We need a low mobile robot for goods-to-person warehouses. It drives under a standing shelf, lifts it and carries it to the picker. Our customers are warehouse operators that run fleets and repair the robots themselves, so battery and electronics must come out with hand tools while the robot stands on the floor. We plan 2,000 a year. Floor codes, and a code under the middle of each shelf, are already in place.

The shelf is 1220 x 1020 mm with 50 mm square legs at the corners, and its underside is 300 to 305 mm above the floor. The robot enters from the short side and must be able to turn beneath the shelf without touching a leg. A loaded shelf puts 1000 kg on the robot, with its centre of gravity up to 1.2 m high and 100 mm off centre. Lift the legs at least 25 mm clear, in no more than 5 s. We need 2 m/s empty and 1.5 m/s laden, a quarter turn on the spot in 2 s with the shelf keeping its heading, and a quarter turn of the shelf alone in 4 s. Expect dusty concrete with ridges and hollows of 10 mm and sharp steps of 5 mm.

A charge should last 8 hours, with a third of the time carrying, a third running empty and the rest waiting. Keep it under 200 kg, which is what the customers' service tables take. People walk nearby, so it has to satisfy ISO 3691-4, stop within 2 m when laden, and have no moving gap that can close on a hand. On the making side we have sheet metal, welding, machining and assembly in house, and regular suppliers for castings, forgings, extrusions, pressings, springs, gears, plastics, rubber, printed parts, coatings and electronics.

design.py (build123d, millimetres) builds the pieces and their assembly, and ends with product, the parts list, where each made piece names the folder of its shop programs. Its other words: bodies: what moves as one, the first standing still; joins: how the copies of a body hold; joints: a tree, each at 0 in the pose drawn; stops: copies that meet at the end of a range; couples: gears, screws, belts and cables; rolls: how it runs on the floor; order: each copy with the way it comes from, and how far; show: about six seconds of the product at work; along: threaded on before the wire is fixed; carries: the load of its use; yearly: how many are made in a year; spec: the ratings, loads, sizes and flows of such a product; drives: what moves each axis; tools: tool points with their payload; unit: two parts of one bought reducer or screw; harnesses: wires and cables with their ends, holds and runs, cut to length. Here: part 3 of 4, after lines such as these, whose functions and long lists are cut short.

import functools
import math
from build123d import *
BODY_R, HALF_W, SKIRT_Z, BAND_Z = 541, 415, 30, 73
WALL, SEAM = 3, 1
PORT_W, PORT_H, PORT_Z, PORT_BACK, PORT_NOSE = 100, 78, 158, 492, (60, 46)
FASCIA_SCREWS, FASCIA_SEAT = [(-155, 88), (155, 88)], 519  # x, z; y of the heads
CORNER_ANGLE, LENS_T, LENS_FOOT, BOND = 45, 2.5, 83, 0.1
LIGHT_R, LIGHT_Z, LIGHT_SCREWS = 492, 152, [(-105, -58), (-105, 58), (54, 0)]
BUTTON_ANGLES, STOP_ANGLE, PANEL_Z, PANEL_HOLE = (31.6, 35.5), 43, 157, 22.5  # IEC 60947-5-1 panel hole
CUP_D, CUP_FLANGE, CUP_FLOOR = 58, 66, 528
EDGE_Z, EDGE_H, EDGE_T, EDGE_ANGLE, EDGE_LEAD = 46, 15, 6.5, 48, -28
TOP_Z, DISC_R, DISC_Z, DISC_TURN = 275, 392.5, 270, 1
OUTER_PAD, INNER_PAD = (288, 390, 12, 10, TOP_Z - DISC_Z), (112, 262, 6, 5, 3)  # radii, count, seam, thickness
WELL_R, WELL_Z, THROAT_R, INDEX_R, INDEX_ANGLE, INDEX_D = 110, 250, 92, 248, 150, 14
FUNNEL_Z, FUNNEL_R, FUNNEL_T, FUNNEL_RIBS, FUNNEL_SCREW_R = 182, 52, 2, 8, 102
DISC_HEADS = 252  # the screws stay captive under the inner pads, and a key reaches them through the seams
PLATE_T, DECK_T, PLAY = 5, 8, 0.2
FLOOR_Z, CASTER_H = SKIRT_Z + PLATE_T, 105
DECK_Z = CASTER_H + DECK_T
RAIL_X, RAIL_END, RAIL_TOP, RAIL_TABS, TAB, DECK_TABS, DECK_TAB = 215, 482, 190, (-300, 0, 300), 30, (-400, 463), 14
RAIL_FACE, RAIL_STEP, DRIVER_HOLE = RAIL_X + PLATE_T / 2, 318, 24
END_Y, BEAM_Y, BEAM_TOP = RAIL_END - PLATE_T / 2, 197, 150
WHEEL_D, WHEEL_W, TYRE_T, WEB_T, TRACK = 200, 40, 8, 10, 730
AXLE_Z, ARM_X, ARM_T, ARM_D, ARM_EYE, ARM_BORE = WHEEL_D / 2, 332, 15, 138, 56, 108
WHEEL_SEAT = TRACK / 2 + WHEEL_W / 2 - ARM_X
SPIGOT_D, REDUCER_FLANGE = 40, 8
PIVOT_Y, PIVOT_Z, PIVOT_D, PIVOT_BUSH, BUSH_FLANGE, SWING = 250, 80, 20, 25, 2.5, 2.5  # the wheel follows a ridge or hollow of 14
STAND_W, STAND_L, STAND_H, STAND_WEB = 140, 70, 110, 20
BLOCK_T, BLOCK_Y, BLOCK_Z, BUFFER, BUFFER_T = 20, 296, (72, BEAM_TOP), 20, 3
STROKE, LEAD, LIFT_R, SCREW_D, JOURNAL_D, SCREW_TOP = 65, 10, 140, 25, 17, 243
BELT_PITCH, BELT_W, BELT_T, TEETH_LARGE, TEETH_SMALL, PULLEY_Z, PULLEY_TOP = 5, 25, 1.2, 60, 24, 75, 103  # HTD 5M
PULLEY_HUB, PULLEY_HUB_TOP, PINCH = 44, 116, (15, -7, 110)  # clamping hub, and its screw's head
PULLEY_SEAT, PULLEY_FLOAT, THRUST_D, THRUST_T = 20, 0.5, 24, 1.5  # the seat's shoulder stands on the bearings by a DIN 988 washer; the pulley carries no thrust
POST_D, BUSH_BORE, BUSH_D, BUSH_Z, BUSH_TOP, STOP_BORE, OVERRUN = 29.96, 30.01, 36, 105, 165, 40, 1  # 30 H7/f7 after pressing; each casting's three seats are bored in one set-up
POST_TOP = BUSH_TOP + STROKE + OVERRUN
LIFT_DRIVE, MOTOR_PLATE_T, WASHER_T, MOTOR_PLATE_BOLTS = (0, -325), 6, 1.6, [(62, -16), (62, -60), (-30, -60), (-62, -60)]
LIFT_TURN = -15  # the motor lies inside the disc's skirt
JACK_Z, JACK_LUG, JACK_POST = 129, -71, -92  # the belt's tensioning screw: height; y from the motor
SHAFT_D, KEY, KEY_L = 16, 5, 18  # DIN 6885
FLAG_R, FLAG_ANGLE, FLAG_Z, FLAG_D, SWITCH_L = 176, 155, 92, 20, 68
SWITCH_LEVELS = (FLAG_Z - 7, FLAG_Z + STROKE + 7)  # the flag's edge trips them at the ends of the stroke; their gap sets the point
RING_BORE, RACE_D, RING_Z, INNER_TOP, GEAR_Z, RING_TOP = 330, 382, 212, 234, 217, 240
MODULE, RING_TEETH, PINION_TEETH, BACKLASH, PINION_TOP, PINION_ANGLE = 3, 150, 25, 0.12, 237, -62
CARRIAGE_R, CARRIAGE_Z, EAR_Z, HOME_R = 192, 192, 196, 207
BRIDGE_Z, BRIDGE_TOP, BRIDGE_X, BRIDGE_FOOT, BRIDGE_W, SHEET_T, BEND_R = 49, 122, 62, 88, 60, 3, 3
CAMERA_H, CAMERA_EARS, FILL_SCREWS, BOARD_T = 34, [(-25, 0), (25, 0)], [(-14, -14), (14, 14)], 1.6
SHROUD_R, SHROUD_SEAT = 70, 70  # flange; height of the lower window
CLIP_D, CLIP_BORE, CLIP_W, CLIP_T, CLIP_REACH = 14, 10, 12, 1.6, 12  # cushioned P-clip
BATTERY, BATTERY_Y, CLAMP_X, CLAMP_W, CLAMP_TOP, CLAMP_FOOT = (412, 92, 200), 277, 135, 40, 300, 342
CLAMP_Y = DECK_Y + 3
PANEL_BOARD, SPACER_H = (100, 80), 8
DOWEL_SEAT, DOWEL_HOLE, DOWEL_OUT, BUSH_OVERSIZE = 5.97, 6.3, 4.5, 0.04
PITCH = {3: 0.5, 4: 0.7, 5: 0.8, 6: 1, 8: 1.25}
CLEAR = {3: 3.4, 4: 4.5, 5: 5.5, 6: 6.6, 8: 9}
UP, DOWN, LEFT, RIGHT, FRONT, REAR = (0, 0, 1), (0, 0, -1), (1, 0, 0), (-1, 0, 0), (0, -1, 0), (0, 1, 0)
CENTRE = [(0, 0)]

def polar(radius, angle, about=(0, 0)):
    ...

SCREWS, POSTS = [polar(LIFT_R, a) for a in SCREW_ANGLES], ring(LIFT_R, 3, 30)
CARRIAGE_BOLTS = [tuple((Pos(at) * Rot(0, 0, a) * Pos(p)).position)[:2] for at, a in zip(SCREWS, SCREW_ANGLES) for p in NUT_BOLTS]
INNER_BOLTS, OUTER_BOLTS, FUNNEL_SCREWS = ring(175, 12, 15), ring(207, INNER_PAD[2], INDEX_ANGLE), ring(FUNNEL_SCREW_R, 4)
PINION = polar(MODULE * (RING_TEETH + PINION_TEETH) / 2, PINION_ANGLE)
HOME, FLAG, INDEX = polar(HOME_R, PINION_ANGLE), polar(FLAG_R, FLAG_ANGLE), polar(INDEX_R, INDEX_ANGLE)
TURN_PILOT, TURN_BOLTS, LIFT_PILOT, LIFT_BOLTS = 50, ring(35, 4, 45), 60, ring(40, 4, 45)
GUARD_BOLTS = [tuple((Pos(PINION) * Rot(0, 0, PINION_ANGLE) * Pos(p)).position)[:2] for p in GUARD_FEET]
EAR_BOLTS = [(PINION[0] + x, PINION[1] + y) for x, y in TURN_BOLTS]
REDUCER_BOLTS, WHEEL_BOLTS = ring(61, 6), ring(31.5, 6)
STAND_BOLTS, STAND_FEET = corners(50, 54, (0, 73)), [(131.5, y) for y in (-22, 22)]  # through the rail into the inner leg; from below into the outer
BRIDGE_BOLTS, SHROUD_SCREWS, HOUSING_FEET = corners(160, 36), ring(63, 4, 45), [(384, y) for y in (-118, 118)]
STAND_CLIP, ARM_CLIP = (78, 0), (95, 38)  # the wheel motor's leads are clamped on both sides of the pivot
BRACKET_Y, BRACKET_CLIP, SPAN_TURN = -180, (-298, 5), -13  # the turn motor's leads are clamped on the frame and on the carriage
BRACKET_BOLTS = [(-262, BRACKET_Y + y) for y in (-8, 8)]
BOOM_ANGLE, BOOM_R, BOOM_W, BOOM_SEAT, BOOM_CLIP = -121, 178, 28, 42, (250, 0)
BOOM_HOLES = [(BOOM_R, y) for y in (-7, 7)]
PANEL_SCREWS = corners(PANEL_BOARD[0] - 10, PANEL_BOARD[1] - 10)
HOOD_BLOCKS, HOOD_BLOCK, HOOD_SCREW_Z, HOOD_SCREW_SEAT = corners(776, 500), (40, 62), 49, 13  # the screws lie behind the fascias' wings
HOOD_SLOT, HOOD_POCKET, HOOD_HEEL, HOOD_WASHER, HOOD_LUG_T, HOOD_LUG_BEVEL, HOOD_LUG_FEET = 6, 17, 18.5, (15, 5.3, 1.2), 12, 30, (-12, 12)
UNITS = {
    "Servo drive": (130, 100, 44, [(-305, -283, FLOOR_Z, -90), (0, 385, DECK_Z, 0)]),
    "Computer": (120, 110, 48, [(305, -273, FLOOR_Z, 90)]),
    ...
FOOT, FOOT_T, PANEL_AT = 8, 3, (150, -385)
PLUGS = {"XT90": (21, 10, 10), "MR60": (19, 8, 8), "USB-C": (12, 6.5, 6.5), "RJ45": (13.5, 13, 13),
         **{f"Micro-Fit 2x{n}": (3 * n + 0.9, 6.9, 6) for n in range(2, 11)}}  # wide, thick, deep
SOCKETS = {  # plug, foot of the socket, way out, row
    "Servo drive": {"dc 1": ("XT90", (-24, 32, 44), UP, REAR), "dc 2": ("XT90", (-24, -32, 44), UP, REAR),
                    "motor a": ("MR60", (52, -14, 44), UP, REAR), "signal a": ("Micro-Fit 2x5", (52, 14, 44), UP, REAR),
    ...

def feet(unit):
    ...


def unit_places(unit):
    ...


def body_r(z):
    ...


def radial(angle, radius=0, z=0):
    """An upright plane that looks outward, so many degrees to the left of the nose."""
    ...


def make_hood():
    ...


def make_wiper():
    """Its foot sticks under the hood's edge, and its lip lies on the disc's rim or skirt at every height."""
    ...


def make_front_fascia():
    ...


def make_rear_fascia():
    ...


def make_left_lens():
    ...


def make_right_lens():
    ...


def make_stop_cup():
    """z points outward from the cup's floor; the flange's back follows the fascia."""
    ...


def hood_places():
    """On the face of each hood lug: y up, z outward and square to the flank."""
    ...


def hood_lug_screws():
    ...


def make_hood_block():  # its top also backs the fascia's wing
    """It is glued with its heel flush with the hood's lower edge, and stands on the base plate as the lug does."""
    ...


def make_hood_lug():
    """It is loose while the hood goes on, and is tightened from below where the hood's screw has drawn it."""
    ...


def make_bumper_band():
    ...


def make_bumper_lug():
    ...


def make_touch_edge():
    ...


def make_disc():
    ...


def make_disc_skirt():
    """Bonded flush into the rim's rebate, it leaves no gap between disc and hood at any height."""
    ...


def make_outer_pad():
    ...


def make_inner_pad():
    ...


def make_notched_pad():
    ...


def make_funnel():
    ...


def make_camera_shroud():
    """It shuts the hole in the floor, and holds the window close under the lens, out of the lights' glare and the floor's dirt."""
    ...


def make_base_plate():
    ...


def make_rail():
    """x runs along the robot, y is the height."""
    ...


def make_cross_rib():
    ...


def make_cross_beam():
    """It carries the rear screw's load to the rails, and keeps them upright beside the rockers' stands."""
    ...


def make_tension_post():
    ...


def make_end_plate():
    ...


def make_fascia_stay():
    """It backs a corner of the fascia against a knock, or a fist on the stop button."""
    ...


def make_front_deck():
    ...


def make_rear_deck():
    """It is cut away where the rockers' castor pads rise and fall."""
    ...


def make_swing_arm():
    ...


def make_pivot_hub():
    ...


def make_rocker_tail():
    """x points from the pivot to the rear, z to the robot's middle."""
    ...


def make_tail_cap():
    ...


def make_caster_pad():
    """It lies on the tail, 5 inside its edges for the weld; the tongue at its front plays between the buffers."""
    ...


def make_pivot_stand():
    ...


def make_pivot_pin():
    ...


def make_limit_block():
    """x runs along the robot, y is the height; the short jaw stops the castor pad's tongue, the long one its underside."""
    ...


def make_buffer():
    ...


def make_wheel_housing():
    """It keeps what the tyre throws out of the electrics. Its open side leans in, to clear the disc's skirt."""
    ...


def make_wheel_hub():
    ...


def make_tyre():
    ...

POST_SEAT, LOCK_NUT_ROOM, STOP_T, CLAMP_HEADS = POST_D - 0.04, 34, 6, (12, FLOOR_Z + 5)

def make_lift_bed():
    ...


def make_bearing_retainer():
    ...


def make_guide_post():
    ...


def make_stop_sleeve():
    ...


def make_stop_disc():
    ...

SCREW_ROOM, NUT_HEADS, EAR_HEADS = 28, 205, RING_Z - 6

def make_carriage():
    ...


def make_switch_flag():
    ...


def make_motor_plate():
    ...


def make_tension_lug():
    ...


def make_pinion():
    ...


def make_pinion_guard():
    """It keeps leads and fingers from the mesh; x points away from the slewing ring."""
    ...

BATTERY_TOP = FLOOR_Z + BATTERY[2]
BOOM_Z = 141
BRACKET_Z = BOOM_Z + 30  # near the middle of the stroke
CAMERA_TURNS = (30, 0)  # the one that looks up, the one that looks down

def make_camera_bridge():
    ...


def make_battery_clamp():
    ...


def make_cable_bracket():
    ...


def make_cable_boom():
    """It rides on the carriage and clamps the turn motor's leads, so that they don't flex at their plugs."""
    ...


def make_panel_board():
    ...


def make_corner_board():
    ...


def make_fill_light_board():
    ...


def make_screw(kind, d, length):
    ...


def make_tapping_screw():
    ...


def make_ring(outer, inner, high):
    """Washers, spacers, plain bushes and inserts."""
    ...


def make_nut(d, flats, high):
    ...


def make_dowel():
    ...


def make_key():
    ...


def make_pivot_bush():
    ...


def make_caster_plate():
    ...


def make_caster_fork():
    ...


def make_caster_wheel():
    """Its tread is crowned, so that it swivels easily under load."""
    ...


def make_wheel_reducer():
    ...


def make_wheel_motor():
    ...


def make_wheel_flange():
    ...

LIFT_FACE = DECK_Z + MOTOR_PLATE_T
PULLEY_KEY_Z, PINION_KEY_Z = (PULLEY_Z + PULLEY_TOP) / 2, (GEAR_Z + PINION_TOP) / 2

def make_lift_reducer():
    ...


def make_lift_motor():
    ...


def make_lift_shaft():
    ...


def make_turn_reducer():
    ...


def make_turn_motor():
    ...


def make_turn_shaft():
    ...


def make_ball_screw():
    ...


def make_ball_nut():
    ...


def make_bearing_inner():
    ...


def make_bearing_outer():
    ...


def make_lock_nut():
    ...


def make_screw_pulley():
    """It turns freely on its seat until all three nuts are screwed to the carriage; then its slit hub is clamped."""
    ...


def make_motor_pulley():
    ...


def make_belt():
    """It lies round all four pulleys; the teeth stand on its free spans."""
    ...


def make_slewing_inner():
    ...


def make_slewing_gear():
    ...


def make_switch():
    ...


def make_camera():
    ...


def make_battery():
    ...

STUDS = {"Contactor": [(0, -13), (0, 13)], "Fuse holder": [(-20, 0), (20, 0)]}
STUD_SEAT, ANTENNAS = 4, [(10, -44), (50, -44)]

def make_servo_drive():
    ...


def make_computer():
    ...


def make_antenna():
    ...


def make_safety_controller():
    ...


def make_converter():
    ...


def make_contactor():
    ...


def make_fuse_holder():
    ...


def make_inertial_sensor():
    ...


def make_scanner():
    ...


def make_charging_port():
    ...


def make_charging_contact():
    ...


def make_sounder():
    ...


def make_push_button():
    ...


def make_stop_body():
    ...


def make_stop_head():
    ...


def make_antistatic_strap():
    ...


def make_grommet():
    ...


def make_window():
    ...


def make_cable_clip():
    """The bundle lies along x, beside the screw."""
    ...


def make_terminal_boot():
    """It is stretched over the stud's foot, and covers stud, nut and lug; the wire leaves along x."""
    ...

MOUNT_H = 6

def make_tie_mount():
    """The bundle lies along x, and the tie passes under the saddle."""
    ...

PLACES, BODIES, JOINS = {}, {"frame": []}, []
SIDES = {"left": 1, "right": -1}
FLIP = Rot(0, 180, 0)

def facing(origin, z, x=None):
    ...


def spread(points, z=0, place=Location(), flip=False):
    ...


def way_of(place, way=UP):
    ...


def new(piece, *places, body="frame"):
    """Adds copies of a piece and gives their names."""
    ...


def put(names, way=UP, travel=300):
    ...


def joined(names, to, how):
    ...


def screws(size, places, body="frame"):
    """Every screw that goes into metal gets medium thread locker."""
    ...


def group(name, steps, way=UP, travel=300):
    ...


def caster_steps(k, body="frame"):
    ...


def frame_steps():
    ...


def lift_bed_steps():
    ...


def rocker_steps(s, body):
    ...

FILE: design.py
def wheel_steps(side, s):
    out, back, arm_body, wheel_body, count = (s, 0, 0), (-s, 0, 0), f"{side} arm", f"{side} wheel", 1 if s > 0 else 2
    axle, motor = facing((s * ARM_X, 0, AXLE_Z), out, REAR), facing((s * ARM_X, 0, AXLE_Z), out, (0, s, 0))
    seat, pin, stand = axle * Pos(0, 0, WHEEL_SEAT), facing((s * RAIL_FACE, PIVOT_Y, PIVOT_Z), out), facing((s * RAIL_FACE, PIVOT_Y, FLOOR_Z), UP, out)
    hub, flank = new("Wheel hub", seat, body=wheel_body), Rot(0, 0, 90 - 90 * s)
    unit = [
        *rocker_steps(s, arm_body),
        put(new("Pivot stand", stand), UP, 120), put(new("Pivot pin", pin), back, 160),
        put(new("End washer", pin * Pos(0, 0, STAND_W)), out, 20), screws("Button screw M5x12", [pin * Pos(0, 0, STAND_W + 3)]),
        put(new("Wheel reducer", motor, body=arm_body) + new("Wheel motor", motor, body=arm_body) + new("Wheel flange", motor, body=wheel_body), out, 200),
        screws("Cap screw M6x20", spread(REDUCER_BOLTS, REDUCER_FLANGE, axle), arm_body),
        *group(wheel_body, [{"put": hub}, put(joined(new("Tyre", seat, body=wheel_body), hub, "overmould"), out, 60)], out, 80),
        screws("Button screw M8x20", spread(WHEEL_BOLTS, WEB_T, seat), wheel_body)]
    return [
        {"group": f"{side} wheel unit", "steps": unit}, {"put": [f"@{side} wheel unit"], "path": [[s * 53, 0, 0], [0, 0, 220]]},
        screws("Button screw M8x20", [stand * facing((-PLATE_T, y, z), RIGHT) for y, z in STAND_BOLTS]),
        screws("Button screw M8x20", spread(STAND_FEET, -PLATE_T, stand, True)), *caster_steps(count + 2, arm_body),
        put(new("Wheel housing", flank), UP, 200), screws("Button screw M4x8", spread(HOUSING_FEET, FLOOR_Z + FOOT_T, flank))]


def camera_steps():
    steps = [{"put": new("Camera bridge", Location())}]
    for place in (Pos(0, 0, BRIDGE_TOP) * Rot(0, 0, CAMERA_TURNS[0]), Pos(0, 0, BRIDGE_TOP - SHEET_T) * Rot(0, 0, CAMERA_TURNS[1]) * FLIP):
        steps += [put(new("Camera", place), way_of(place), 90), screws("Cap screw M3x6", spread(CAMERA_EARS, FOOT_T, place)),
                  put(new("Fill light board", place * Pos(0, 0, CAMERA_H)), way_of(place), 60), screws("Cap screw M3x6", spread(FILL_SCREWS, CAMERA_H + BOARD_T, place))]
    shroud = new("Camera shroud", Location())
    return [*group("cameras", steps), screws("Button screw M4x10", spread(BRIDGE_BOLTS, BRIDGE_Z + SHEET_T)),
            *group("shroud", [{"put": shroud}, put(joined(new("Window", Pos(0, 0, SHROUD_SEAT + BOND)), shroud, "glue"), UP, 20)], DOWN, 60),
            screws("Button screw M3x6", spread(SHROUD_SCREWS, SKIRT_Z - FUNNEL_T, flip=True))]


def lift_drive_steps():
    axis, face, turn, body = Pos(LIFT_DRIVE), Pos(*LIFT_DRIVE, LIFT_FACE), Rot(0, 0, LIFT_TURN), "motor pulley"
    plate, lug = new("Motor plate", Pos(*LIFT_DRIVE, DECK_Z)), new("Tension lug", face * facing((0, JACK_LUG + PLATE_T / 2, 0), FRONT, LEFT))
    return [*group("lift drive", [
        {"put": new("Lift reducer", face * turn) + new("Lift motor", face * turn) + new("Lift shaft", axis, body=body)},
        *group("motor plate", [{"put": plate}, put(joined(lug, plate, "weld"), UP, 20)], DOWN, 70), screws("Button screw M6x16", spread(LIFT_BOLTS, DECK_Z, axis * turn, True)),
        put(new("Key", axis * Pos(SHAFT_D / 2 - 3, 0, PULLEY_KEY_Z), body=body), LEFT, 20), put(new("Motor pulley", axis, body=body), DOWN, 40),
        put(new("End washer", Pos(*LIFT_DRIVE, PULLEY_Z - 3), body=body), DOWN, 20), screws("Button screw M5x12", spread(CENTRE, PULLEY_Z - 3, axis, True), body)]),
        {"put": new("Belt", Pos(0, 0, PULLEY_KEY_Z - BELT_W / 2)), "in_place": "wound"},  # endless: dropped over the screws, then tensioned
        screws("Cap screw M6x30", [axis * facing((0, JACK_POST - PLATE_T / 2, JACK_Z), FRONT)]),  # it draws the belt tight and keeps it so
        put(new("Washer", *spread(MOTOR_PLATE_BOLTS, LIFT_FACE, axis)), UP, 10), screws("Button screw M6x16", spread(MOTOR_PLATE_BOLTS, LIFT_FACE + WASHER_T, axis))]


def unit_steps(unit):
    places = unit_places(unit)
    names = new(unit, *places)
    if unit == "Charging port":
        names += new("Charging contact", *[places[0] * Pos(-5, 28, PORT_Z - DECK_Z + up) for up in (-12, 12)])
    return [put(names, UP, 200), screws("Button screw M4x8", [p for place in places for p in spread(feet(unit), FOOT_T, place)])]


def electric_steps():
    steps = [put(new("Battery", Pos(0, BATTERY_Y, FLOOR_Z))), put(new("Battery clamp", *[Pos(x, 0, 0) * Rot(0, 0, 90) for x in (-CLAMP_X, CLAMP_X)]), UP, 120),
             screws("Button screw M6x10", [Pos(x, y, z + SHEET_T) for x in (-CLAMP_X, CLAMP_X) for y, z in ((CLAMP_TOP, BATTERY_TOP), (CLAMP_FOOT, DECK_Z))])]
    steps += [step for unit in UNITS if unit not in PLACES for step in unit_steps(unit)]
    steps.append(put(new("Antenna", *spread(ANTENNAS, UNITS["Computer"][2], PLACES["Computer"][0])), UP, 30))
    board = Pos(*PANEL_AT, DECK_Z + SPACER_H)
    steps += [put(new("Spacer", *spread(PANEL_SCREWS, -SPACER_H, board)), UP, 30), put(new("Panel board", board), UP, 60),
              screws("Cap screw M3x16", spread(PANEL_SCREWS, BOARD_T, board))]
    steps += [put(new("Cable bracket", Pos(0, BRACKET_Y, 0)), UP, 120), screws("Button screw M4x8", spread(BRACKET_BOLTS, FLOOR_Z + SHEET_T))]
    return steps + [put(new("Inductive switch", *[facing((FLAG[0] - FLAG_D / 2 - 2, FLAG[1], z), RIGHT) for z in SWITCH_LEVELS]), RIGHT, 55),
                    put(new("Switch nut", *[facing((-RAIL_X - PLATE_T / 2, FLAG[1], z), RIGHT) for z in SWITCH_LEVELS]), RIGHT, 30)]


def carriage_steps():
    """The carriage lies on its stop sleeves and draws the three nuts level; only then are the pulleys clamped."""
    body, pinion = "carriage", Pos(PINION) * Rot(0, 0, PINION_ANGLE + 180)
    carriage, face, boom = new("Carriage", Location(), body=body), Pos(*PINION, EAR_Z), Rot(0, 0, BOOM_ANGLE)
    return [*group(body, [
        {"put": carriage}, put(joined(new("Guide bush", *spread(POSTS, BUSH_Z), body=body), carriage, "press"), DOWN, 60),
        put(new("Inductive switch", Pos(*HOME, GEAR_Z - 2) * FLIP, body=body), DOWN, 40), put(new("Switch nut", Pos(*HOME, EAR_Z) * FLIP, body=body), DOWN, 60),
        put(new("Turn reducer", face, body=body) + new("Turn motor", face, body=body) + new("Turn shaft", pinion, body="pinion"), DOWN, 100),
        screws("Cap screw M5x20", spread(EAR_BOLTS, EAR_HEADS), body), put(new("Switch flag", Pos(*FLAG, CARRIAGE_Z), body=body), DOWN, 30),
        put(new("Cable boom", boom, body=body), DOWN, 30), screws("Button screw M4x10", spread(BOOM_HOLES, CARRIAGE_Z - SHEET_T, boom, True), body)], UP, 180),
        screws("Cap screw M6x45", spread(CARRIAGE_BOLTS, NUT_HEADS), body),
        *[screws("Cap screw M5x20", [place * facing(PINCH, FRONT)], f"screw {k}") for k, place in enumerate(PLACES["Screw pulley"], 1)],
        put(new("Stop disc", *spread(POSTS, POST_TOP)), UP, 20), screws("Button screw M8x16", spread(POSTS, POST_TOP + STOP_T))]


def turntable_steps():
    body, pinion = "carriage", PLACES["Turn shaft"][0]
    return [
        put(new("Slewing inner", Location(), body=body) + new("Slewing gear", Rot(0, 0, DISC_TURN), body="disc"), UP, 60),
        screws("Cap screw M8x30", spread(INNER_BOLTS, INNER_TOP - 9), body),
        put(new("Key", pinion * Pos(SHAFT_D / 2 - 3, 0, PINION_KEY_Z), body="pinion"), way_of(pinion, LEFT), 12),
        put(new("Pinion", pinion * Pos(0, 0, GEAR_Z), body="pinion"), UP, 40), put(new("End washer", Pos(*PINION, PINION_TOP), body="pinion"), UP, 20),
        screws("Button screw M5x12", [Pos(*PINION, PINION_TOP + 3)], "pinion"),
        put(new("Pinion guard", Pos(*PINION, RING_Z) * Rot(0, 0, PINION_ANGLE), body=body), UP, 50), screws("Button screw M4x10", spread(GUARD_BOLTS, RING_Z + FOOT_T), body)]


def fascia_steps(end, turn):
    place = Rot(0, 0, turn)
    cover = new(f"{end.title()} fascia", place)
    steps = [{"put": cover}]
    for lens, s in (("Left lens", 1), ("Right lens", -1)):
        board = radial(turn + s * CORNER_ANGLE, LIGHT_R - BOARD_T, LIGHT_Z).location * Rot(0, 0, 90 - 90 * s)
        steps += [put(joined(new(lens, radial(turn + s * CORNER_ANGLE).location), cover, "glue"), way_of(board), 70), put(new("Corner board", board), way_of(board, DOWN), 40),
                  screws("Tapping screw 2.9x9.5", spread(LIGHT_SCREWS, 0, board, True))]
    stop = radial(turn + STOP_ANGLE, CUP_FLOOR, PANEL_Z).location
    steps += [put(joined(new("Stop cup", stop), cover, "glue"), way_of(stop), 40), put(new("Stop body", stop) + new("Stop head", stop), way_of(stop), 70),
              put(new("Panel nut", stop * Pos(0, 0, -2.5) * FLIP), way_of(stop, DOWN), 45)]
    for angle in BUTTON_ANGLES if end == "front" else ():
        button = radial(angle, body_r(PANEL_Z), PANEL_Z).location * Rot(-math.degrees(math.atan(body_r(0) - body_r(1))), 0, 0)
        steps += [put(new("Push button", button), way_of(button), 45), put(new("Panel nut", button * Pos(0, 0, -WALL - 0.22) * FLIP), way_of(button, DOWN), 35)]
    return group(f"{end} fascia", steps, way_of(place, FRONT), 340) + [screws("Button screw M4x45", [place * facing((x, -FASCIA_SEAT, z), FRONT) for x, z in FASCIA_SCREWS])]

def hood_steps():
    """The hood is centred on the disc with three shims; its screws are set lightly, so that it can grow in its slots."""
    hood, places = new("Hood", Location()), hood_places()
    blocks = [put(joined(new("Hood block", place), hood, "glue"), way_of(place, DOWN), 30) for place in places]
    steps = [put(new("Hood lug", *[place * Pos(0, 0, -HOOD_LUG_T) for place in places]), UP, 80),
             put(new("Lug washer", *spread(hood_lug_screws(), SKIRT_Z - 1)), DOWN, 10), screws("Button screw M5x16", spread(hood_lug_screws(), SKIRT_Z - 1, flip=True)),
             *group("hood", [{"put": hood}, put(joined(new("Wiper", Location()), hood, "glue"), DOWN, 40), *blocks])]
    for seat in (place * Pos(0, HOOD_SCREW_Z, HOOD_SCREW_SEAT) for place in places):
        steps += [put(new("Hood washer", seat), way_of(seat), 20), screws("Cap screw M5x25", [seat * Pos(0, 0, HOOD_WASHER[2])])]
    return steps


def disc_steps():
    place, body = Rot(0, 0, DISC_TURN), "disc"
    disc, top = new("Disc", place, body=body), place * Pos(0, 0, DISC_Z)
    outer = [top * Rot(0, 0, 360 / OUTER_PAD[2] * (k + 0.5)) for k in range(OUTER_PAD[2])]
    inner = [top * Rot(0, 0, INDEX_ANGLE + 360 / INNER_PAD[2] * (k + 0.5)) for k in range(INNER_PAD[2])]
    pads = new("Outer pad", *outer, body=body) + new("Inner pad", *inner[1:-1], body=body) + new("Notched pad", inner[-1], inner[0] * Pos(0, 0, INNER_PAD[4]) * Rot(180, 0, 0), body=body)
    return [*group(body, [{"put": disc}, put(joined(new("Disc skirt", place, body=body), disc, "glue"), DOWN, 40)], UP, 80),
            screws("Button screw M8x25", spread(OUTER_BOLTS, DISC_HEADS, place), body),
            put(new("Funnel", place, body=body), UP, 110), screws("Button screw M3x8", spread(FUNNEL_SCREWS, WELL_Z + FUNNEL_T, place), body),
            put(joined(new("Window", Pos(0, 0, FUNNEL_Z + FUNNEL_T + BOND), body=body), "Funnel-1", "glue"), UP, 110), put(joined(pads, disc, "glue"), UP, 20)]


CHASSIS = [*frame_steps(), *lift_bed_steps(), *camera_steps(), *lift_drive_steps(), *unit_steps("Inertial sensor"), *carriage_steps(),
           *wheel_steps("left", 1), *wheel_steps("right", -1), *electric_steps(), *turntable_steps()]
COVERS = [*disc_steps(), *hood_steps(), *fascia_steps("front", 0), *fascia_steps("rear", 180)]


# Wiring

CUT_LENGTHS = {
    "Battery lead": [200, 170, 120, 110, 88, 190],
    "Fuse link": [95],
    "Contactor link": [110, 145],
    "DC link": [140, 110, 150, 125, 126, 110, 130],
    "Charging lead": [230],
    "Left wheel": [126, 105, 220, 130, 166, 125, 145],
    "Right wheel": [126, 105, 220, 130, 166, 125, 145],
    "Lift motor": [185],
    "Lift encoder": [160],
    "Turntable": [135, 185, 188, 50, 64, 100, 85, 80],
    "Lift limits": [110, 175, 130, 220, 130],
    "Cameras": [115, 100, 155, 105, 100, 180, 90, 130, 175, 195, 44, 65],
    "Inertial sensor": [210],
    "Touch edge 1": [90],
    "Touch edge 2": [105, 80],
    "Control": [95, 125, 160, 80, 135, 100, 100, 115, 138, 105, 145, 145, 145, 245, 220, 210, 175, 120, 115, 80, 162, 130, 105, 120, 100, 95, 105, 105, 150, 200, 80,
                65, 105, 175, 135, 200, 90, 115, 150, 125, 160, 165, 155, 110, 135, 220, 190, 95, 175, 65, 95],
}
HARNESSES, CLIPS, BOOTS, LUG_T, WELDED = [], [], [], 1, ("Base plate", "Rail", "Cross beam", "Limit block", "Front deck", "Rear deck")
COLOURS = ("brown", "blue", "black", "white", "green", "yellow")


def place_of(copy):
    piece, _, count = copy.rpartition("-")
    return PLACES[piece][int(count) - 1]


def end(copy, by, at, out, row=None, **more):
    """A wire end, given in its unit's own frame."""
    place = place_of(copy)
    return {"on": copy, "by": by, "at": [round(v, 2) for v in (place * Pos(at)).position], "out": way_of(place, out), **({"row": way_of(place, row)} if row else {}), **more}


def plug(copy, socket, **more):
    by, foot, out, row = SOCKETS[copy.rpartition("-")[0]][socket]
    return end(copy, by, Vector(foot) + Vector(out) * PLUGS[by][2], out, row, keyed="printed sleeve and length", **more)


def lug(copy, stud, out):
    """A ring lug under its boot."""
    unit = copy.rpartition("-")[0]
    seat = (*STUDS[unit][stud], UNITS[unit][2] + STUD_SEAT)
    BOOTS.extend(joined(new("Terminal boot", place_of(copy) * facing(seat, UP, out)), copy, "press"))
    return end(copy, "ring M5", seat, out, UP)


def header(copy, ref, **more):
    return {"board": copy, "ref": ref, "keyed": "printed sleeve and length", **more}


def follow(copy, step, steps=CHASSIS):
    """Adds a step right after the one that puts this copy."""
    for k, old in enumerate(steps):
        if copy in old.get("put", ()):
            return steps.insert(k + 1, step)
        follow(copy, step, old.get("steps", []))


def tie(on, at, up, along, bundle, body="frame"):
    """Sticks a mount on a face, and ties a bundle so many mm across to it."""
    mount = joined(new("Tie mount", facing(at, up, along), body=body), on, "glue")
    follow("Grommet-1" if on.startswith(WELDED) else on, put(mount, up, 15))
    return {"tie": mount[0], "at": list(Vector(at) + Vector(up) * (MOUNT_H + bundle / 2)), "along": list(along)}


def clip(place, body="frame"):
    """Screws a cushioned clip down round a bundle."""
    name, screw = new("Cable clip", place, body=body), new("Button screw M4x8", place * Pos(0, 0, CLIP_T), body=body)
    CLIPS.extend({"put": names, "path": [[25 * v for v in way_of(place)], [0, 0, 200]]} for names in (name, screw))
    return {"by": name[0], "at": list((place * Pos(0, -CLIP_REACH, CLIP_D / 2)).position), "along": way_of(place, LEFT)}


def floor_tie(x, y, bundle, along=REAR):
    return tie("Base plate-1", (x, y, FLOOR_Z), UP, along, bundle)


def deck_tie(x, y, bundle, along=LEFT):
    return tie("Rear deck-1" if y > 0 else "Front deck-1", (x, y, DECK_Z), UP, along, bundle)


def rail_tie(side, y, z, bundle, along=REAR):
    return tie("Rail-1" if side > 0 else "Rail-2", (side * (RAIL_X + PLATE_T / 2), y, z), (side, 0, 0), along, bundle)


def stand_tie(x, y, bundle, along=REAR):
    return tie("Pivot stand-1" if x > 0 else "Pivot stand-2", (x, y, FLOOR_Z + STAND_H), UP, along, bundle)


def block_tie(side, y, bundle, slant=27):
    """On a limit block, where the bundles bridge the rocker's pad."""
    return tie("Limit block-1" if side > 0 else "Limit block-2", (side * (RAIL_FACE + BLOCK_T / 2), y, BLOCK_Z[1]), UP, (*polar(1, 90 + side * slant), 0), bundle)


def clamp_tie(side, z, bundle):
    """On a battery clamp, where the rear drive's leads are kept below the disc's skirt."""
    return tie("Battery clamp-2" if side > 0 else "Battery clamp-1", (side * CLAMP_X, CLAMP_Y + SHEET_T / 2, z), REAR, LEFT, bundle)


def beam_tie(x, bundle):
    return tie("Cross beam-1", (x, BEAM_Y + PLATE_T / 2, BEAM_TOP - 11), REAR, LEFT, bundle)


def covered(cover, *via):
    return {"via": via, "cover": cover}


def wires(size, amps, start, first, finish, last, *nets):
    """Single wires on pins that count up from first and last; each net comes with its colour."""
    return [[net, f"{start}.{first + k}", f"{finish}.{last + k}", f"{size} {colour}", amps] for k, (net, colour) in enumerate(nets)]


def cable(kind, d, start, first, finish, last, *nets, amps=0.1):
    return {"kind": kind, "d": d, "from": start, "to": finish, "cores": [[net, str(first + k), str(last + k), COLOURS[k], amps] for k, net in enumerate(nets)]}


def harness(name, ends, holds, runs, **conductors):
    """Each stretch from an end or hold to the next takes its cut length from the list."""
    lengths = iter(CUT_LENGTHS.get(name, ()))
    measured = lambda via: [item for stop in via[:-1] for item in ((stop, next(lengths, 0)) if isinstance(stop, str) else (list(stop),))] + [via[-1]]
    runs = [{**run, "via": measured(run["via"])} if isinstance(run, dict) else measured(run) for run in runs]
    HARNESSES.append({"name": name, "after": CHASSIS[-1]["put"][0], "ends": ends, "holds": holds, "runs": runs, **conductors})


def power_harnesses():
    heavy, amps = "AWG10 silicone", 35
    harness("Battery lead", {"battery": plug("Battery-1", "power"), "fuse": lug("Fuse holder-1", 1, LEFT), "contactor": lug("Contactor-2", 1, RIGHT), "drive": plug("Servo drive-2", "dc 1")},
            {"p1": deck_tie(-110, 461, 11), "p2": deck_tie(-195, 461, 11), "p3": {"at": [-258, 400, 165], "along": [0.5, 0.85, -0.15]}},
            [covered("orange braid", "battery", (-272, 246, 182), (-286, 206, 150), (-293, 202, 90), "fuse"), ["battery", (-262, 276, 182), (-270, 335, 172), "p3"],
             ["contactor", (-303, 362, 112), (-285, 372, 152), "p3"],
             covered("orange braid", "p3", (-235, 440, 142), "p2", "p1", (-68, 455, 145), (-52, 450, 195), (-36, 434, 220), "drive")],
            wires=wires(heavy, amps, "battery", 1, "fuse", 1, ("BAT+", "red")) + wires(heavy, amps, "battery", 2, "drive", 2, ("BAT-", "black"))
            + wires(heavy, amps, "contactor", 1, "drive", 1, ("+48V", "red")))
    harness("Fuse link", {"a": lug("Fuse holder-1", 0, (-0.5, -0.866, 0)), "b": lug("Contactor-1", 0, RIGHT)}, {}, [["a", (-260, 116, 70), (-239, 128, 90), "b"]],
            wires=wires(heavy, amps, "a", 1, "b", 1, ("FUSED+", "red")))
    harness("Contactor link", {"a": lug("Contactor-1", 1, (0.94, 0.34, 0)), "b": lug("Contactor-2", 0, LEFT)}, {"c1": stand_tie(-266, 240, 5.5)},
            [covered("orange braid", "a", (-271, 196, 112), (-268, 208, 150), "c1", (-285, 284, 152), (-324, 300, 115), "b")], wires=wires(heavy, amps, "a", 1, "b", 1, ("SWITCHED+", "red")))
    harness("DC link", {"rear": plug("Servo drive-2", "dc 2"), "front": plug("Servo drive-1", "dc 1")},
            {"d0": clamp_tie(-1, 162, 11), "d1": block_tie(-1, 308, 11), "d2": rail_tie(-1, 165, 156, 11),
             "d3": rail_tie(-1, 53, 180, 11), "d4": rail_tie(-1, -70, 174, 11), "d5": rail_tie(-1, -170, 146, 11, (0, 0.9, 0.44))},
            [covered("orange braid", "rear", (-50, 350, 208), (-100, 343, 172), "d0", (-200, 338, 160), "d1", (-238, 245, 158), "d2", (-231, 95, 180), "d3", "d4", "d5", (-240, -215, 134), (-260, -248, 136), "front")],
            wires=wires(heavy, 24, "rear", 1, "front", 1, ("+48V", "red"), ("BAT-", "black")))
    harness("Charging lead", {"port": end("Charging port-1", "lead", (-35, 8, 55), RIGHT, UP, pitch=7), "battery": plug("Battery-1", "charge")}, {},
            [covered("orange braid", "port", (-145, 455, 178), "battery")], wires=wires(heavy, 40, "port", 1, "battery", 1, ("CHARGE+", "red"), ("CHARGE-", "black")))


def phases(axis, size="AWG14 silicone", amps=19):
    return wires(size, amps, "out", 1, "motor", 1, *((f"{axis} {phase}", colour) for phase, colour in zip("UVW", ("brown", "black", "grey"))))


def feedback(axis):
    return cable("6x0.14 screened robot cable", 5, "in", 1, "encoder", 1, *(f"{axis} {net}" for net in ("5V", "0V", "DATA+", "DATA-", "BRAKE+", "BRAKE-")), amps=0.4)


def motor_ends(drive, channel, motor):
    return {"out": plug(drive, f"motor {channel}"), "in": plug(drive, f"signal {channel}"), "motor": plug(motor, "motor"), "encoder": plug(motor, "signal")}


def switch_lead(count):
    return end(f"Inductive switch-{count}", "lead", (0, 0, SWITCH_L), UP)


def switch_cable(start, first, switch):
    return cable("3x0.14 robot cable", 3.5, start, first, switch, 1, *(f"{switch} {net}" for net in ("24V", "0V", "OUT")))


def motor_harnesses():
    for count, (side, s) in enumerate(SIDES.items(), 1):
        harness(f"{side.title()} wheel", motor_ends("Servo drive-2", "ab"[count - 1], f"Wheel motor-{count}"),
                {"w0": clamp_tie(s, 140, 8), "w1": block_tie(s, 341, 10, 63), "w2": clip(PLACES["Pivot stand"][count - 1] * Pos(*STAND_CLIP, STAND_H) * Rot(0, 0, 90)),
                 "w3": clip(facing((s * (ARM_X - ARM_T), ARM_CLIP[0], AXLE_Z + ARM_CLIP[1]), (-s, 0, 0), (0, s, 0)), f"{side} arm")},
                [["out", (s * 68, 362, 190), (s * 105, 345, 152), "w0", (s * 195, 352, 152), "w1"], ["in", (s * 85, 402, 196), (s * 180, 368, 166), "w1"],
                 covered("braid", "w1", (s * 268, 298, 168), "w2", (s * 308, 172, 170), "w3"),
                 ["w3", (s * 302, 55, 168), (s * 286, 18, 182), "motor"], ["w3", (s * 296, 55, 164), (s * 266, 18, 184), "encoder"]],
                wires=phases(side), cables=[feedback(side)])
    ends = motor_ends("Servo drive-1", "a", "Lift motor-1")
    harness("Lift motor", {k: ends[k] for k in ("out", "motor")}, {}, [covered("braid", "out", (-312, -326, 135), (-285, -292, 165), (-250, -262, 196), "motor")], wires=phases("lift"))
    harness("Lift encoder", {k: ends[k] for k in ("in", "encoder")}, {}, [["in", (-285, -320, 135), (-255, -274, 168), "encoder"]], cables=[feedback("lift")])
    on_motor = lambda x: tie("Turn motor-1", (x, PINION[1] + 30, EAR_Z - 58), REAR, LEFT, 3.5, "carriage")
    harness("Turntable", {**motor_ends("Servo drive-1", "b", "Turn motor-1"), "home": switch_lead(1)},
            {"t0": clip(Pos(0, BRACKET_Y) * Pos(*BRACKET_CLIP, BRACKET_Z + SHEET_T / 2) * Rot(0, 0, SPAN_TURN)),
             "t1": clip(Rot(0, 0, BOOM_ANGLE) * Pos(*BOOM_CLIP, BOOM_Z + SHEET_T / 2) * Rot(0, 0, SPAN_TURN - BOOM_ANGLE), "carriage"), "t2": on_motor(35), "t3": on_motor(-46)},
            [["out", (-338, -212, 140), (-334, -184, 175), "t0"], ["in", (-312, -226, 130), (-345, -200, 158), (-332, -181, 178), "t0"], covered("braid", "t0", (-215, -200, 180), "t1"),
             ["t1", "motor"], ["t1", "encoder"], ["t1", "t3", "t2", (80, -188, 126), "home"]],
            wires=phases("turn", "AWG16 silicone", 11), cables=[feedback("turn"), switch_cable("in", 7, "home")])
    harness("Lift limits", {"drive": plug("Servo drive-1", "limits"), "low": switch_lead(2), "high": switch_lead(3)},
            {"s1": floor_tie(-243, -62, 6), "s2": rail_tie(-1, -262, 76, 6), "s0": floor_tie(-278, 58, 6)},
            [["low", (-262, 80, 88), (-274, 95, 62), "s0"], ["high", (-268, 80, 145), (-282, 100, 75), "s0"],
             ["s0", (-262, 0, 40), "s1", (-242, -145, 58), (-242, -192, 79), "s2", (-232, -302, 92), (-250, -313, 122), "drive"]],
            cables=[switch_cable("drive", 1, "low"), switch_cable("drive", 4, "high")])


def sensor_harnesses():
    harness("Cameras", {"up": plug("Camera-1", "usb"), "down": plug("Camera-2", "usb"), "usb1": plug("Computer-1", "usb 1"), "usb2": plug("Computer-1", "usb 2"),
                        "ring1": header("Fill light board-1", "J1"), "ring2": header("Fill light board-2", "J1"), "j6": header("Panel board-1", "J6"), "j7": header("Panel board-1", "J7")},
            {"y1": {"at": [38, -122, 72], "along": [0.3, -0.88, -0.37]}, "u1": floor_tie(105, -172, 8, LEFT), "y2": {"at": [252, -195, 112], "along": [0.4, -0.7, 0.6]},
             "u2": floor_tie(192, -262, 3.5), "y3": {"at": [161, -375, 160], "along": list(FRONT)}},
            [["up", (38, -70, 115), "y1"], ["down", (12, -78, 92), "y1"], ["ring1", (48, -62, 140), (50, -88, 88), "y1"], covered("braid", "ring2", (6, -48, 76), (16, -85, 78), "y1"),
             ["y1", "u1", (160, -172, 66), (215, -166, 90), "y2"], ["y2", (264, -228, 140), "usb1"], ["y2", (262, -245, 150), "usb2"],
             covered("braid", "u1", (150, -183, 62), (180, -195, 78), "u2", (188, -305, 85), (172, -325, 145), "y3"), ["y3", "j7"], ["y3", (161, -408, 158), "j6"]],
            wires=[w for j, board in (("j6", "ring1"), ("j7", "ring2")) for w in wires("AWG24", 0.04, j, 1, board, 1, ("+24V", "red"), ("FILL>RETURN", "white"))],
            cables=[{"kind": "USB cable", "d": 3.8, "from": a, "to": b, "amps": 0.4} for a, b in (("usb1", "up"), ("usb2", "down"))])
    harness("Inertial sensor", {"sensor": plug("Inertial sensor-1", "io"), "computer": plug("Computer-1", "imu")}, {}, [["sensor", (205, -148, 105), (265, -180, 130), "computer"]],
            cables=[cable("4x0.14 screened cable", 4, "computer", 1, "sensor", 1, "IMU 5V", "IMU 0V", "IMU TX", "IMU RX")])


EDGE_PLUGS = [(-262, -385), (345, 330)]


def edge_plugs():
    """Each touch edge's own lead ends in a plug pair, which is tied down on the base plate; gives the halves that go on."""
    stub, halves = radial(EDGE_LEAD, BODY_R - 4, EDGE_Z), {}
    leads = [({}, []), ({"e1": floor_tie(302, 396, 3.5, (0.7, -0.7, 0))}, [(254, 446, 45), "e1", (334, 364, 44)])]
    for k, (at, way, (holds, via)) in enumerate(zip(EDGE_PLUGS, (FRONT, REAR), leads), 1):
        seat = floor_tie(*at, 4)
        half = {"on": seat["tie"], "by": "Micro-Fit 2x1", "at": seat["at"], "row": list(LEFT)}
        halves[f"edge{k}"] = {**half, "out": list(-Vector(way)), "mates": f"Touch edge {k}.plug"}
        harness(f"Touch edge {k}", {"edge": end(f"Touch edge-{k}", "lead", stub.origin, -stub.z_dir), "plug": {**half, "out": list(way), "mates": f"Control.edge{k}"}},
                holds, [["edge", *via, "plug"]], cables=[edge_cable("plug", 1, "edge", k)])
    return halves


def edge_cable(start, first, finish, k):
    return cable("2x0.25 cable", 3.5, start, first, finish, 1, f"EDGE{k} A", f"EDGE{k} B", amps=0.01)


def control_harness():
    """24 V, CAN, the safety circuits and the lights: a trunk across the front deck, along the left rail and across the beam. Every end is a plug."""
    ends = {"battery": plug("Battery-1", "logic"), "dc48": plug("Converter-1", "in"), "dc24": plug("Converter-1", "out"), "pc": plug("Computer-1", "io"), "lan": plug("Computer-1", "lan"),
            "safe": plug("Safety controller-1", "inputs"), "act": plug("Safety controller-1", "outputs"), "feed": plug("Safety controller-1", "supply"),
            "scan": plug("Scanner-1", "io"), "net": plug("Scanner-1", "lan"), "sound": plug("Sounder-1", "io"),
            **{f"j{k}": header("Panel board-1", f"J{k}") for k in (1, 2, 3, 4, 5, 8)}, "j9": header("Panel board-1", "J9", keyed="the board's only PH housing"), **edge_plugs()}
    for k, fascia in enumerate(("@front fascia", "@rear fascia"), 1):
        ends |= {f"stop{k}": plug(f"Stop body-{k}", "io", after=fascia), f"key{k}": plug(f"Push button-{k}", "io", after="@front fascia"),
                 f"coil{k}": plug(f"Contactor-{k}", "coil"), f"drive{k}": plug(f"Servo drive-{k}", "control"),
                 **{f"light{n}": header(f"Corner board-{n}", "J1", after=fascia) for n in (2 * k - 1, 2 * k)}}
    holds = {"f0": deck_tie(-222, -385, 7, REAR), "f1": deck_tie(-170, -448, 7), "f2": deck_tie(-50, -442, 7), "f3": deck_tie(105, -448, 8), "f4": deck_tie(180, -448, 11),
             "f5": deck_tie(222, -345, 12, REAR), "y1": {"at": [262, -352, 158], "along": [0.3, -0.8, -0.5]},
             "l1": rail_tie(1, -255, 104, 12), "l2": rail_tie(1, -170, 146, 12, (0, 0.9, 0.44)), "l3": rail_tie(1, -70, 174, 12), "l4": rail_tie(1, 65, 174, 12), "l5": rail_tie(1, 165, 156, 12),
             "l6": block_tie(1, 308, 7), "l7": clamp_tie(1, 162, 7), "b1": beam_tie(140, 7), "b2": beam_tie(0, 7), "b3": beam_tie(-140, 7),
             "k1": stand_tie(-340, 262, 7), "e2": stand_tie(340, 250, 3.5), "y2": {"at": [-318, 300, 168], "along": [0.2, 0.6, -0.77]}}
    runs = [covered("braid", "f0", "f1", "f2", "f3", "f4", (220, -420, 125), "f5", (228, -300, 116), "l1", "l2", "l3", "l4", "l5",
                    (226, 203, 166), (190, 213, 155), "b1", "b2", "b3", (-195, 212, 165), (-255, 218, 186), (-320, 226, 180), "k1"),
            covered("braid", "f0", (-250, -362, 125), (-335, -360, 120), (-352, -320, 122), "drive1"), ["f0", (-255, -366, 135), (-335, -356, 150), (-350, -308, 152), "light2"],
            ["edge1", (-260, -352, 55), (-262, -340, 100), (-244, -348, 126), "f0"],
            ["sound", (-118, -430, 165), (-90, -440, 135), "f2"], ["j8", (108, -420, 150), (75, -436, 132), "f3"], ["j4", (139, -428, 152), "f3"],
            ["scan", (95, -494, 130), (140, -470, 130), "f4"], ["net", (125, -468, 128), "f4"],
            ["j5", (146, -412, 158), (152, -436, 145), "f4"], ["j2", (196, -412, 152), (216, -385, 138), "f5"], ["j3", (195, -400, 150), "f5"],
            ["j9", (198, -381, 152), "f5"], ["j1", (192, -372, 160), (212, -378, 148), "f5"],
            ["f5", (240, -312, 128), "pc"], ["f5", (250, -302, 145), (290, -294, 150), "lan"],
            covered("braid", "f5", (226, -305, 150), (236, -270, 166), (266, -276, 176), (258, -320, 176), "y1"),  # a loop that lets the fascia come 130 forward
            ["y1", (258, -385, 155), "key1"], ["y1", (272, -380, 156), "key2"], ["y1", (282, -364, 148), (302, -334, 152), "stop1"],
            ["y1", (286, -364, 142), (320, -300, 140), (350, -294, 150), "light1"],
            ["l2", (252, -138, 150), (285, -141, 120), "dc24"], ["l3", (255, -115, 168), (330, -138, 125), "dc48"],
            ["l4", (250, 92, 160), "feed"], covered("braid", "l4", (252, 116, 162), "act"), covered("braid", "l4", (244, 115, 178), (260, 158, 155), "safe"),
            ["l5", (240, 205, 174), (244, 245, 185), "battery"], ["edge2", (345, 304, 62), (342, 296, 135), "e2", (338, 205, 140), (326, 186, 140), (280, 170, 142), "safe"],
            covered("braid", "l5", (238, 245, 158), "l6", (200, 338, 160), "l7", (50, 349, 192), "drive2"),
            ["l6", (250, 278, 166), (292, 320, 180), (335, 280, 178), (348, 288, 158), "light4"],
            ["b3", (-198, 206, 166), (-240, 192, 168), "coil1"], ["k1", (-328, 304, 140), "coil2"],
            covered("braid", "k1", (-350, 284, 176), (-362, 250, 196), (-336, 252, 206), (-324, 280, 194), "y2"),  # likewise for the rear fascia
            ["y2", (-312, 328, 154), "stop2"], ["y2", (-322, 308, 142), (-345, 292, 146), "light3"]]
    single = wires("AWG20", 2.6, "battery", 1, "dc48", 1, ("LOGIC+", "orange"), ("LOGIC-", "black"))
    for pin, (to, net, amps) in enumerate((("pc", "24V", 1.1), ("feed", "24V", 0.4), ("j1", "24V>VIN", 0.35), ("scan", "24V", 0.13), ("drive1", "24V", 1.1), ("drive2", "24V", 1.1))):
        single += wires("AWG22", amps, "dc24", 2 * pin + 1, to, 1, (net, "red"), ("GND", "black"))
    single += wires("AWG24", 0.01, "safe", 17, "scan", 3, ("OSSD1", "grey"), ("OSSD2", "pink"))
    single += wires("AWG24", 0.01, "act", 13, "scan", 5, *zip(("FIELD A1", "FIELD A2", "FIELD B1", "FIELD B2"), COLOURS[2:]))
    for j, board, net in (("j2", "light1", "LEFT"), ("j3", "light4", "LEFT"), ("j4", "light2", "RIGHT"), ("j5", "light3", "RIGHT")):
        single += wires("AWG24", 0.06, j, 1, board, 1, ("+24V", "red"), (f"{net}>RETURN", "blue"))
    single += wires("AWG24", 0.05, "j8", 1, "sound", 1, ("+24V", "red"), ("SOUND", "brown"))
    for k, state in enumerate(("LIFT DOWN", "SLOW"), 1):
        single += wires("AWG24", 0.01, "safe", 4 * k - 3, f"stop{k}", 1, *zip((f"STOP{k} {pin}" for pin in (11, 12, 21, 22)), ("yellow", "orange", "pink", "grey")))
        single += wires("AWG22", 0.1, "act", 2 * k - 1, f"coil{k}", 1, (f"K{k} A1", "violet"), (f"K{k} A2", "black"))
        single += wires("AWG24", 0.01, "safe", 2 * k + 11, f"coil{k}", 3, (f"K{k} MIRROR 1", "white"), (f"K{k} MIRROR 2", "brown"))
        single += wires("AWG24", 0.02, "act", 4 * k + 1, f"drive{k}", 7, (f"SS1 {k}A", "yellow"), (f"SS1 {k}B", "orange"), (f"{state} A", "green"), (f"{state} B", "violet"))
        single += wires("AWG24", 0.01, "j9", 2 * k - 1, f"key{k}", 1, (f"KEY{k}", "green"), ("GND", "black"))
    single += wires("AWG24", 0.01, "battery", 5, "key1", 3, ("WAKE A", "white"), ("WAKE B", "brown"))
    single += wires("AWG24", 0.01, "safe", 19, "key2", 3, ("RESET A", "grey"), ("RESET B", "blue"))
    pair = "2x0.25 twisted pair"
    cables = [cable(pair, 2.6, *hop, "CAN H", "CAN L") for hop in (("pc", 3, "drive1", 3), ("drive1", 5, "drive2", 3), ("drive2", 5, "feed", 3), ("feed", 5, "battery", 3))]
    cables += [cable(pair, 2.6, "pc", 5, "j1", 3, "A", "B"), {"kind": "Cat6", "d": 4, "from": "lan", "to": "net"}, *(edge_cable("safe", 2 * k + 7, f"edge{k}", k) for k in (1, 2))]
    harness("Control", ends, holds, runs, wires=single, cables=cables)


power_harnesses()
motor_harnesses()
sensor_harnesses()
control_harness()
WIRING = [*CLIPS, put(new("Terminal nut", *[p for unit in STUDS for place in PLACES[unit] for p in spread(STUDS[unit], UNITS[unit][2] + STUD_SEAT + LUG_T, place)]), UP, 20),
          put(BOOTS, UP, 20)]


def made(piece, material, finish, **more):
    return {piece: {"folder": piece.lower().replace(" ", "_"), "material": material, "finish": finish, **more}}


def bought(piece, what, finish, grams, *threads, material="steel", **more):
    return {piece: {"bought": what, "finish": finish, "material": material, "grams": grams, **({"threads": sum(threads, [])} if threads else {}), **more}}


def thread(points, d, z0, z1, pitch=None, male=False):
    return [{"male": male, "d": d, "pitch": pitch or PITCH[d], "from": [x, y, z0], "to": [x, y, z1]} for x, y in points]


def hinge(name, on, moves, at, axis, **more):
    return {"name": name, "type": "hinge", "on": on, "moves": moves, "at": list(at), "axis": list(axis), **more}


def copies(piece, shape):
    return [place * shape for place in PLACES[piece]]


A356 = "aluminium A356"  # A356-T6: bed, carriage and disc are solution treated, quenched and aged before they are machined
S355, FRAME_PAINT, SILVER, CYAN = "structural steel S355", "#34363a paint", "#c4c7cb paint", "#12c8f0 plastic"
WHEEL_GEARMOTOR = "servo gearmotor 48 V 750 W 2.4 N m with spring-applied brake of 2 N m, safety encoder and 15:1 planetary wheel reducer on sealed taper roller bearings"
LIFT_GEARMOTOR = "servo gearmotor 48 V 750 W 2.4 N m with brake, multi-turn encoder and 10:1 right-angle planetary reducer"
TURN_GEARMOTOR = "servo gearmotor 48 V 400 W 1.27 N m with brake, multi-turn encoder and 20:1 right-angle planetary reducer"
CASTER = "twin-wheel swivel castor 75 mm, 400 kg, crowned treads, 30 mm trail"
BALL_SCREW = "ball screw 25 x 10 with flanged nut, wipers and machined end"  # the flange is ordered with four tapped holes
BEARING = "angular contact ball bearing 7203 B 2RS, 17 x 40 x 12"
SLEWING_RING = "sealed four-point slewing ring bearing, bore 330, 150 teeth of module 3"
STOP = "emergency stop button 22 mm, two NC contacts 24 V 3 A, with plug socket"
PORT = "charging socket 60 V 45 A"

if __name__ == "__main__":
    assembly = Compound(children=[
        *copies("Base plate", make_base_plate()),  # Base plate
        *copies("Rail", make_rail()),  # Rail
        *copies("Cross rib", make_cross_rib()),  # Cross rib
        *copies("Cross beam", make_cross_beam()),  # Cross beam
        *copies("End plate", make_end_plate()),  # End plate
        *copies("Hood lug", make_hood_lug()),  # Hood lug
        *copies("Fascia stay", make_fascia_stay()),  # Fascia stay
        *copies("Front deck", make_front_deck()),  # Front deck
        *copies("Rear deck", make_rear_deck()),  # Rear deck
        *copies("Tension post", make_tension_post()),  # Tension post
        *copies("Grommet", make_grommet()),  # Grommet
        *copies("Caster plate", make_caster_plate()),  # Caster plate
        *copies("Caster fork", make_caster_fork()),  # Caster fork
        *copies("Caster wheel", make_caster_wheel()),  # Caster wheel
        *copies("Antistatic strap", make_antistatic_strap()),  # Antistatic strap
        *copies("Bumper band", make_bumper_band()),  # Bumper band
        *copies("Bumper lug", make_bumper_lug()),  # Bumper lug
        *copies("Touch edge", make_touch_edge()),  # Touch edge
        *copies("Lift bed", make_lift_bed()),  # Lift bed
        *copies("Dowel", make_dowel()),  # Dowel
        *copies("Guide post", make_guide_post()),  # Guide post
        *copies("Stop sleeve", make_stop_sleeve()),  # Stop sleeve
        *copies("Bearing outer", make_bearing_outer()),  # Bearing outer
        *copies("Bearing inner", make_bearing_inner()),  # Bearing inner
        *copies("Bearing retainer", make_bearing_retainer()),  # Bearing retainer
        *copies("Ball screw", make_ball_screw()),  # Ball screw
        *copies("Ball nut", make_ball_nut()),  # Ball nut
        *copies("Key", make_key()),  # Key
        *copies("Screw pulley", make_screw_pulley()),  # Screw pulley
        *copies("Lock nut", make_lock_nut()),  # Lock nut
        *copies("Thrust washer", make_ring(THRUST_D, JOURNAL_D + 0.1, THRUST_T)),  # Thrust washer
        *copies("Camera bridge", make_camera_bridge()),  # Camera bridge
        *copies("Camera", make_camera()),  # Camera
        *copies("Fill light board", make_fill_light_board()),  # Fill light board
        *copies("Camera shroud", make_camera_shroud()),  # Camera shroud
        *copies("Window", make_window()),  # Window
        *copies("Lift reducer", make_lift_reducer()),  # Lift reducer
        *copies("Lift motor", make_lift_motor()),  # Lift motor
        *copies("Lift shaft", make_lift_shaft()),  # Lift shaft
        *copies("Motor plate", make_motor_plate()),  # Motor plate
        *copies("Tension lug", make_tension_lug()),  # Tension lug
        *copies("Motor pulley", make_motor_pulley()),  # Motor pulley
        *copies("End washer", make_ring(24, CLEAR[5], 3)),  # End washer
        *copies("Belt", make_belt()),  # Belt
        *copies("Washer", make_ring(12, 6.4, WASHER_T)),  # Washer
        *copies("Battery", make_battery()),  # Battery
        *copies("Battery clamp", make_battery_clamp()),  # Battery clamp
        *copies("Servo drive", make_servo_drive()),  # Servo drive
        *copies("Computer", make_computer()),  # Computer
        *copies("Safety controller", make_safety_controller()),  # Safety controller
        *copies("Converter", make_converter()),  # Converter
        *copies("Contactor", make_contactor()),  # Contactor
        *copies("Fuse holder", make_fuse_holder()),  # Fuse holder
        *copies("Inertial sensor", make_inertial_sensor()),  # Inertial sensor
        *copies("Scanner", make_scanner()),  # Scanner
        *copies("Charging port", make_charging_port()),  # Charging port
        *copies("Charging contact", make_charging_contact()),  # Charging contact
        *copies("Sounder", make_sounder()),  # Sounder
        *copies("Antenna", make_antenna()),  # Antenna
        *copies("Spacer", make_ring(6, 3.2, SPACER_H)),  # Spacer
        *copies("Panel board", make_panel_board()),  # Panel board
        *copies("Cable bracket", make_cable_bracket()),  # Cable bracket
        *copies("Cable boom", make_cable_boom()),  # Cable boom
        *copies("Cable clip", make_cable_clip()),  # Cable clip
        *copies("Inductive switch", make_switch()),  # Inductive switch
        *copies("Switch nut", make_nut(12, 18, 6)),  # Switch nut
        *copies("Swing arm", make_swing_arm()),  # Swing arm
        *copies("Pivot hub", make_pivot_hub()),  # Pivot hub
        *copies("Rocker tail", make_rocker_tail()),  # Rocker tail
        *copies("Tail cap", make_tail_cap()),  # Tail cap
        *copies("Caster pad", make_caster_pad()),  # Caster pad
        *copies("Wheel hub", make_wheel_hub()),  # Wheel hub
        *copies("Pivot stand", make_pivot_stand()),  # Pivot stand
        *copies("Pivot bush", make_pivot_bush()),  # Pivot bush
        *copies("Pivot pin", make_pivot_pin()),  # Pivot pin
        *copies("Wheel reducer", make_wheel_reducer()),  # Wheel reducer
        *copies("Wheel motor", make_wheel_motor()),  # Wheel motor
        *copies("Wheel flange", make_wheel_flange()),  # Wheel flange
        *copies("Tyre", make_tyre()),  # Tyre
        *copies("Wheel housing", make_wheel_housing()),  # Wheel housing
        *copies("Limit block", make_limit_block()),  # Limit block
        *copies("Buffer", make_buffer()),  # Buffer
        *copies("Carriage", make_carriage()),  # Carriage
        *copies("Guide bush", make_ring(BUSH_D + BUSH_OVERSIZE, BUSH_BORE, BUSH_TOP - BUSH_Z)),  # Guide bush
        *copies("Turn reducer", make_turn_reducer()),  # Turn reducer
        *copies("Turn motor", make_turn_motor()),  # Turn motor
        *copies("Turn shaft", make_turn_shaft()),  # Turn shaft
        *copies("Switch flag", make_switch_flag()),  # Switch flag
        *copies("Stop disc", make_stop_disc()),  # Stop disc
        *copies("Slewing inner", make_slewing_inner()),  # Slewing inner
        *copies("Slewing gear", make_slewing_gear()),  # Slewing gear
        *copies("Pinion", make_pinion()),  # Pinion
        *copies("Pinion guard", make_pinion_guard()),  # Pinion guard
        *copies("Hood", make_hood()),  # Hood
        *copies("Hood block", make_hood_block()),  # Hood block
        *copies("Hood washer", make_ring(*HOOD_WASHER)),  # Hood washer
        *copies("Lug washer", make_ring(10, 5.3, 1)),  # Lug washer
        *copies("Wiper", make_wiper()),  # Wiper
        *copies("Front fascia", make_front_fascia()),  # Front fascia
        *copies("Left lens", make_left_lens()),  # Left lens
        *copies("Corner board", make_corner_board()),  # Corner board
        *copies("Right lens", make_right_lens()),  # Right lens
        *copies("Stop cup", make_stop_cup()),  # Stop cup
        *copies("Stop body", make_stop_body()),  # Stop body
        *copies("Stop head", make_stop_head()),  # Stop head
        *copies("Panel nut", make_nut(22, 26, 4)),  # Panel nut
        *copies("Push button", make_push_button()),  # Push button
        *copies("Rear fascia", make_rear_fascia()),  # Rear fascia
        *copies("Disc", make_disc()),  # Disc
        *copies("Disc skirt", make_disc_skirt()),  # Disc skirt
        *copies("Outer pad", make_outer_pad()),  # Outer pad
        *copies("Inner pad", make_inner_pad()),  # Inner pad
        *copies("Notched pad", make_notched_pad()),  # Notched pad
        *copies("Funnel", make_funnel()),  # Funnel
        *copies("Tie mount", make_tie_mount()),  # Tie mount
        *copies("Terminal nut", make_nut(5, 8, 4.7)),  # Terminal nut

        *copies("Terminal boot", make_terminal_boot()),  # Terminal boot
        *copies("Button screw M3x6", make_screw("Button", 3, 6)),  # Button screw M3x6
        *copies("Button screw M3x8", make_screw("Button", 3, 8)),  # Button screw M3x8
        *copies("Button screw M4x10", make_screw("Button", 4, 10)),  # Button screw M4x10
        *copies("Button screw M4x45", make_screw("Button", 4, 45)),  # Button screw M4x45
        *copies("Button screw M4x8", make_screw("Button", 4, 8)),  # Button screw M4x8
        *copies("Button screw M5x10", make_screw("Button", 5, 10)),  # Button screw M5x10
        *copies("Button screw M5x12", make_screw("Button", 5, 12)),  # Button screw M5x12
        *copies("Button screw M5x16", make_screw("Button", 5, 16)),  # Button screw M5x16
        *copies("Button screw M5x8", make_screw("Button", 5, 8)),  # Button screw M5x8
        *copies("Button screw M6x10", make_screw("Button", 6, 10)),  # Button screw M6x10
        *copies("Button screw M6x16", make_screw("Button", 6, 16)),  # Button screw M6x16
        *copies("Button screw M8x16", make_screw("Button", 8, 16)),  # Button screw M8x16
        *copies("Button screw M8x20", make_screw("Button", 8, 20)),  # Button screw M8x20
        *copies("Button screw M8x25", make_screw("Button", 8, 25)),  # Button screw M8x25
        *copies("Cap screw M3x16", make_screw("Cap", 3, 16)),  # Cap screw M3x16
        *copies("Cap screw M3x6", make_screw("Cap", 3, 6)),  # Cap screw M3x6
        *copies("Cap screw M5x20", make_screw("Cap", 5, 20)),  # Cap screw M5x20
        *copies("Cap screw M5x25", make_screw("Cap", 5, 25)),  # Cap screw M5x25
        *copies("Cap screw M6x20", make_screw("Cap", 6, 20)),  # Cap screw M6x20
        *copies("Cap screw M6x30", make_screw("Cap", 6, 30)),  # Cap screw M6x30
        *copies("Cap screw M6x45", make_screw("Cap", 6, 45)),  # Cap screw M6x45
        *copies("Cap screw M8x14", make_screw("Cap", 8, 14)),  # Cap screw M8x14
        *copies("Cap screw M8x30", make_screw("Cap", 8, 30)),  # Cap screw M8x30
        *copies("Tapping screw 2.9x9.5", make_tapping_screw()),  # Tapping screw 2.9x9.5
    ])

product = {
    "name": "Shelf-lifting warehouse robot, 1000 kg",
    "yearly": 2000,
    "pieces": {
        **made("Hood", "ABS", SILVER),
        **made("Hood block", "ABS", "grey plastic"),
        **made("Front fascia", "PC-ABS", "#232325 plastic"),
        **made("Rear fascia", "PC-ABS", "#232325 plastic"),
        **made("Left lens", "PC", CYAN),
        **made("Right lens", "PC", CYAN),
        **made("Stop cup", "PC-ABS", "#232325 plastic"),
        **made("Bumper band", "mild steel S235", SILVER),
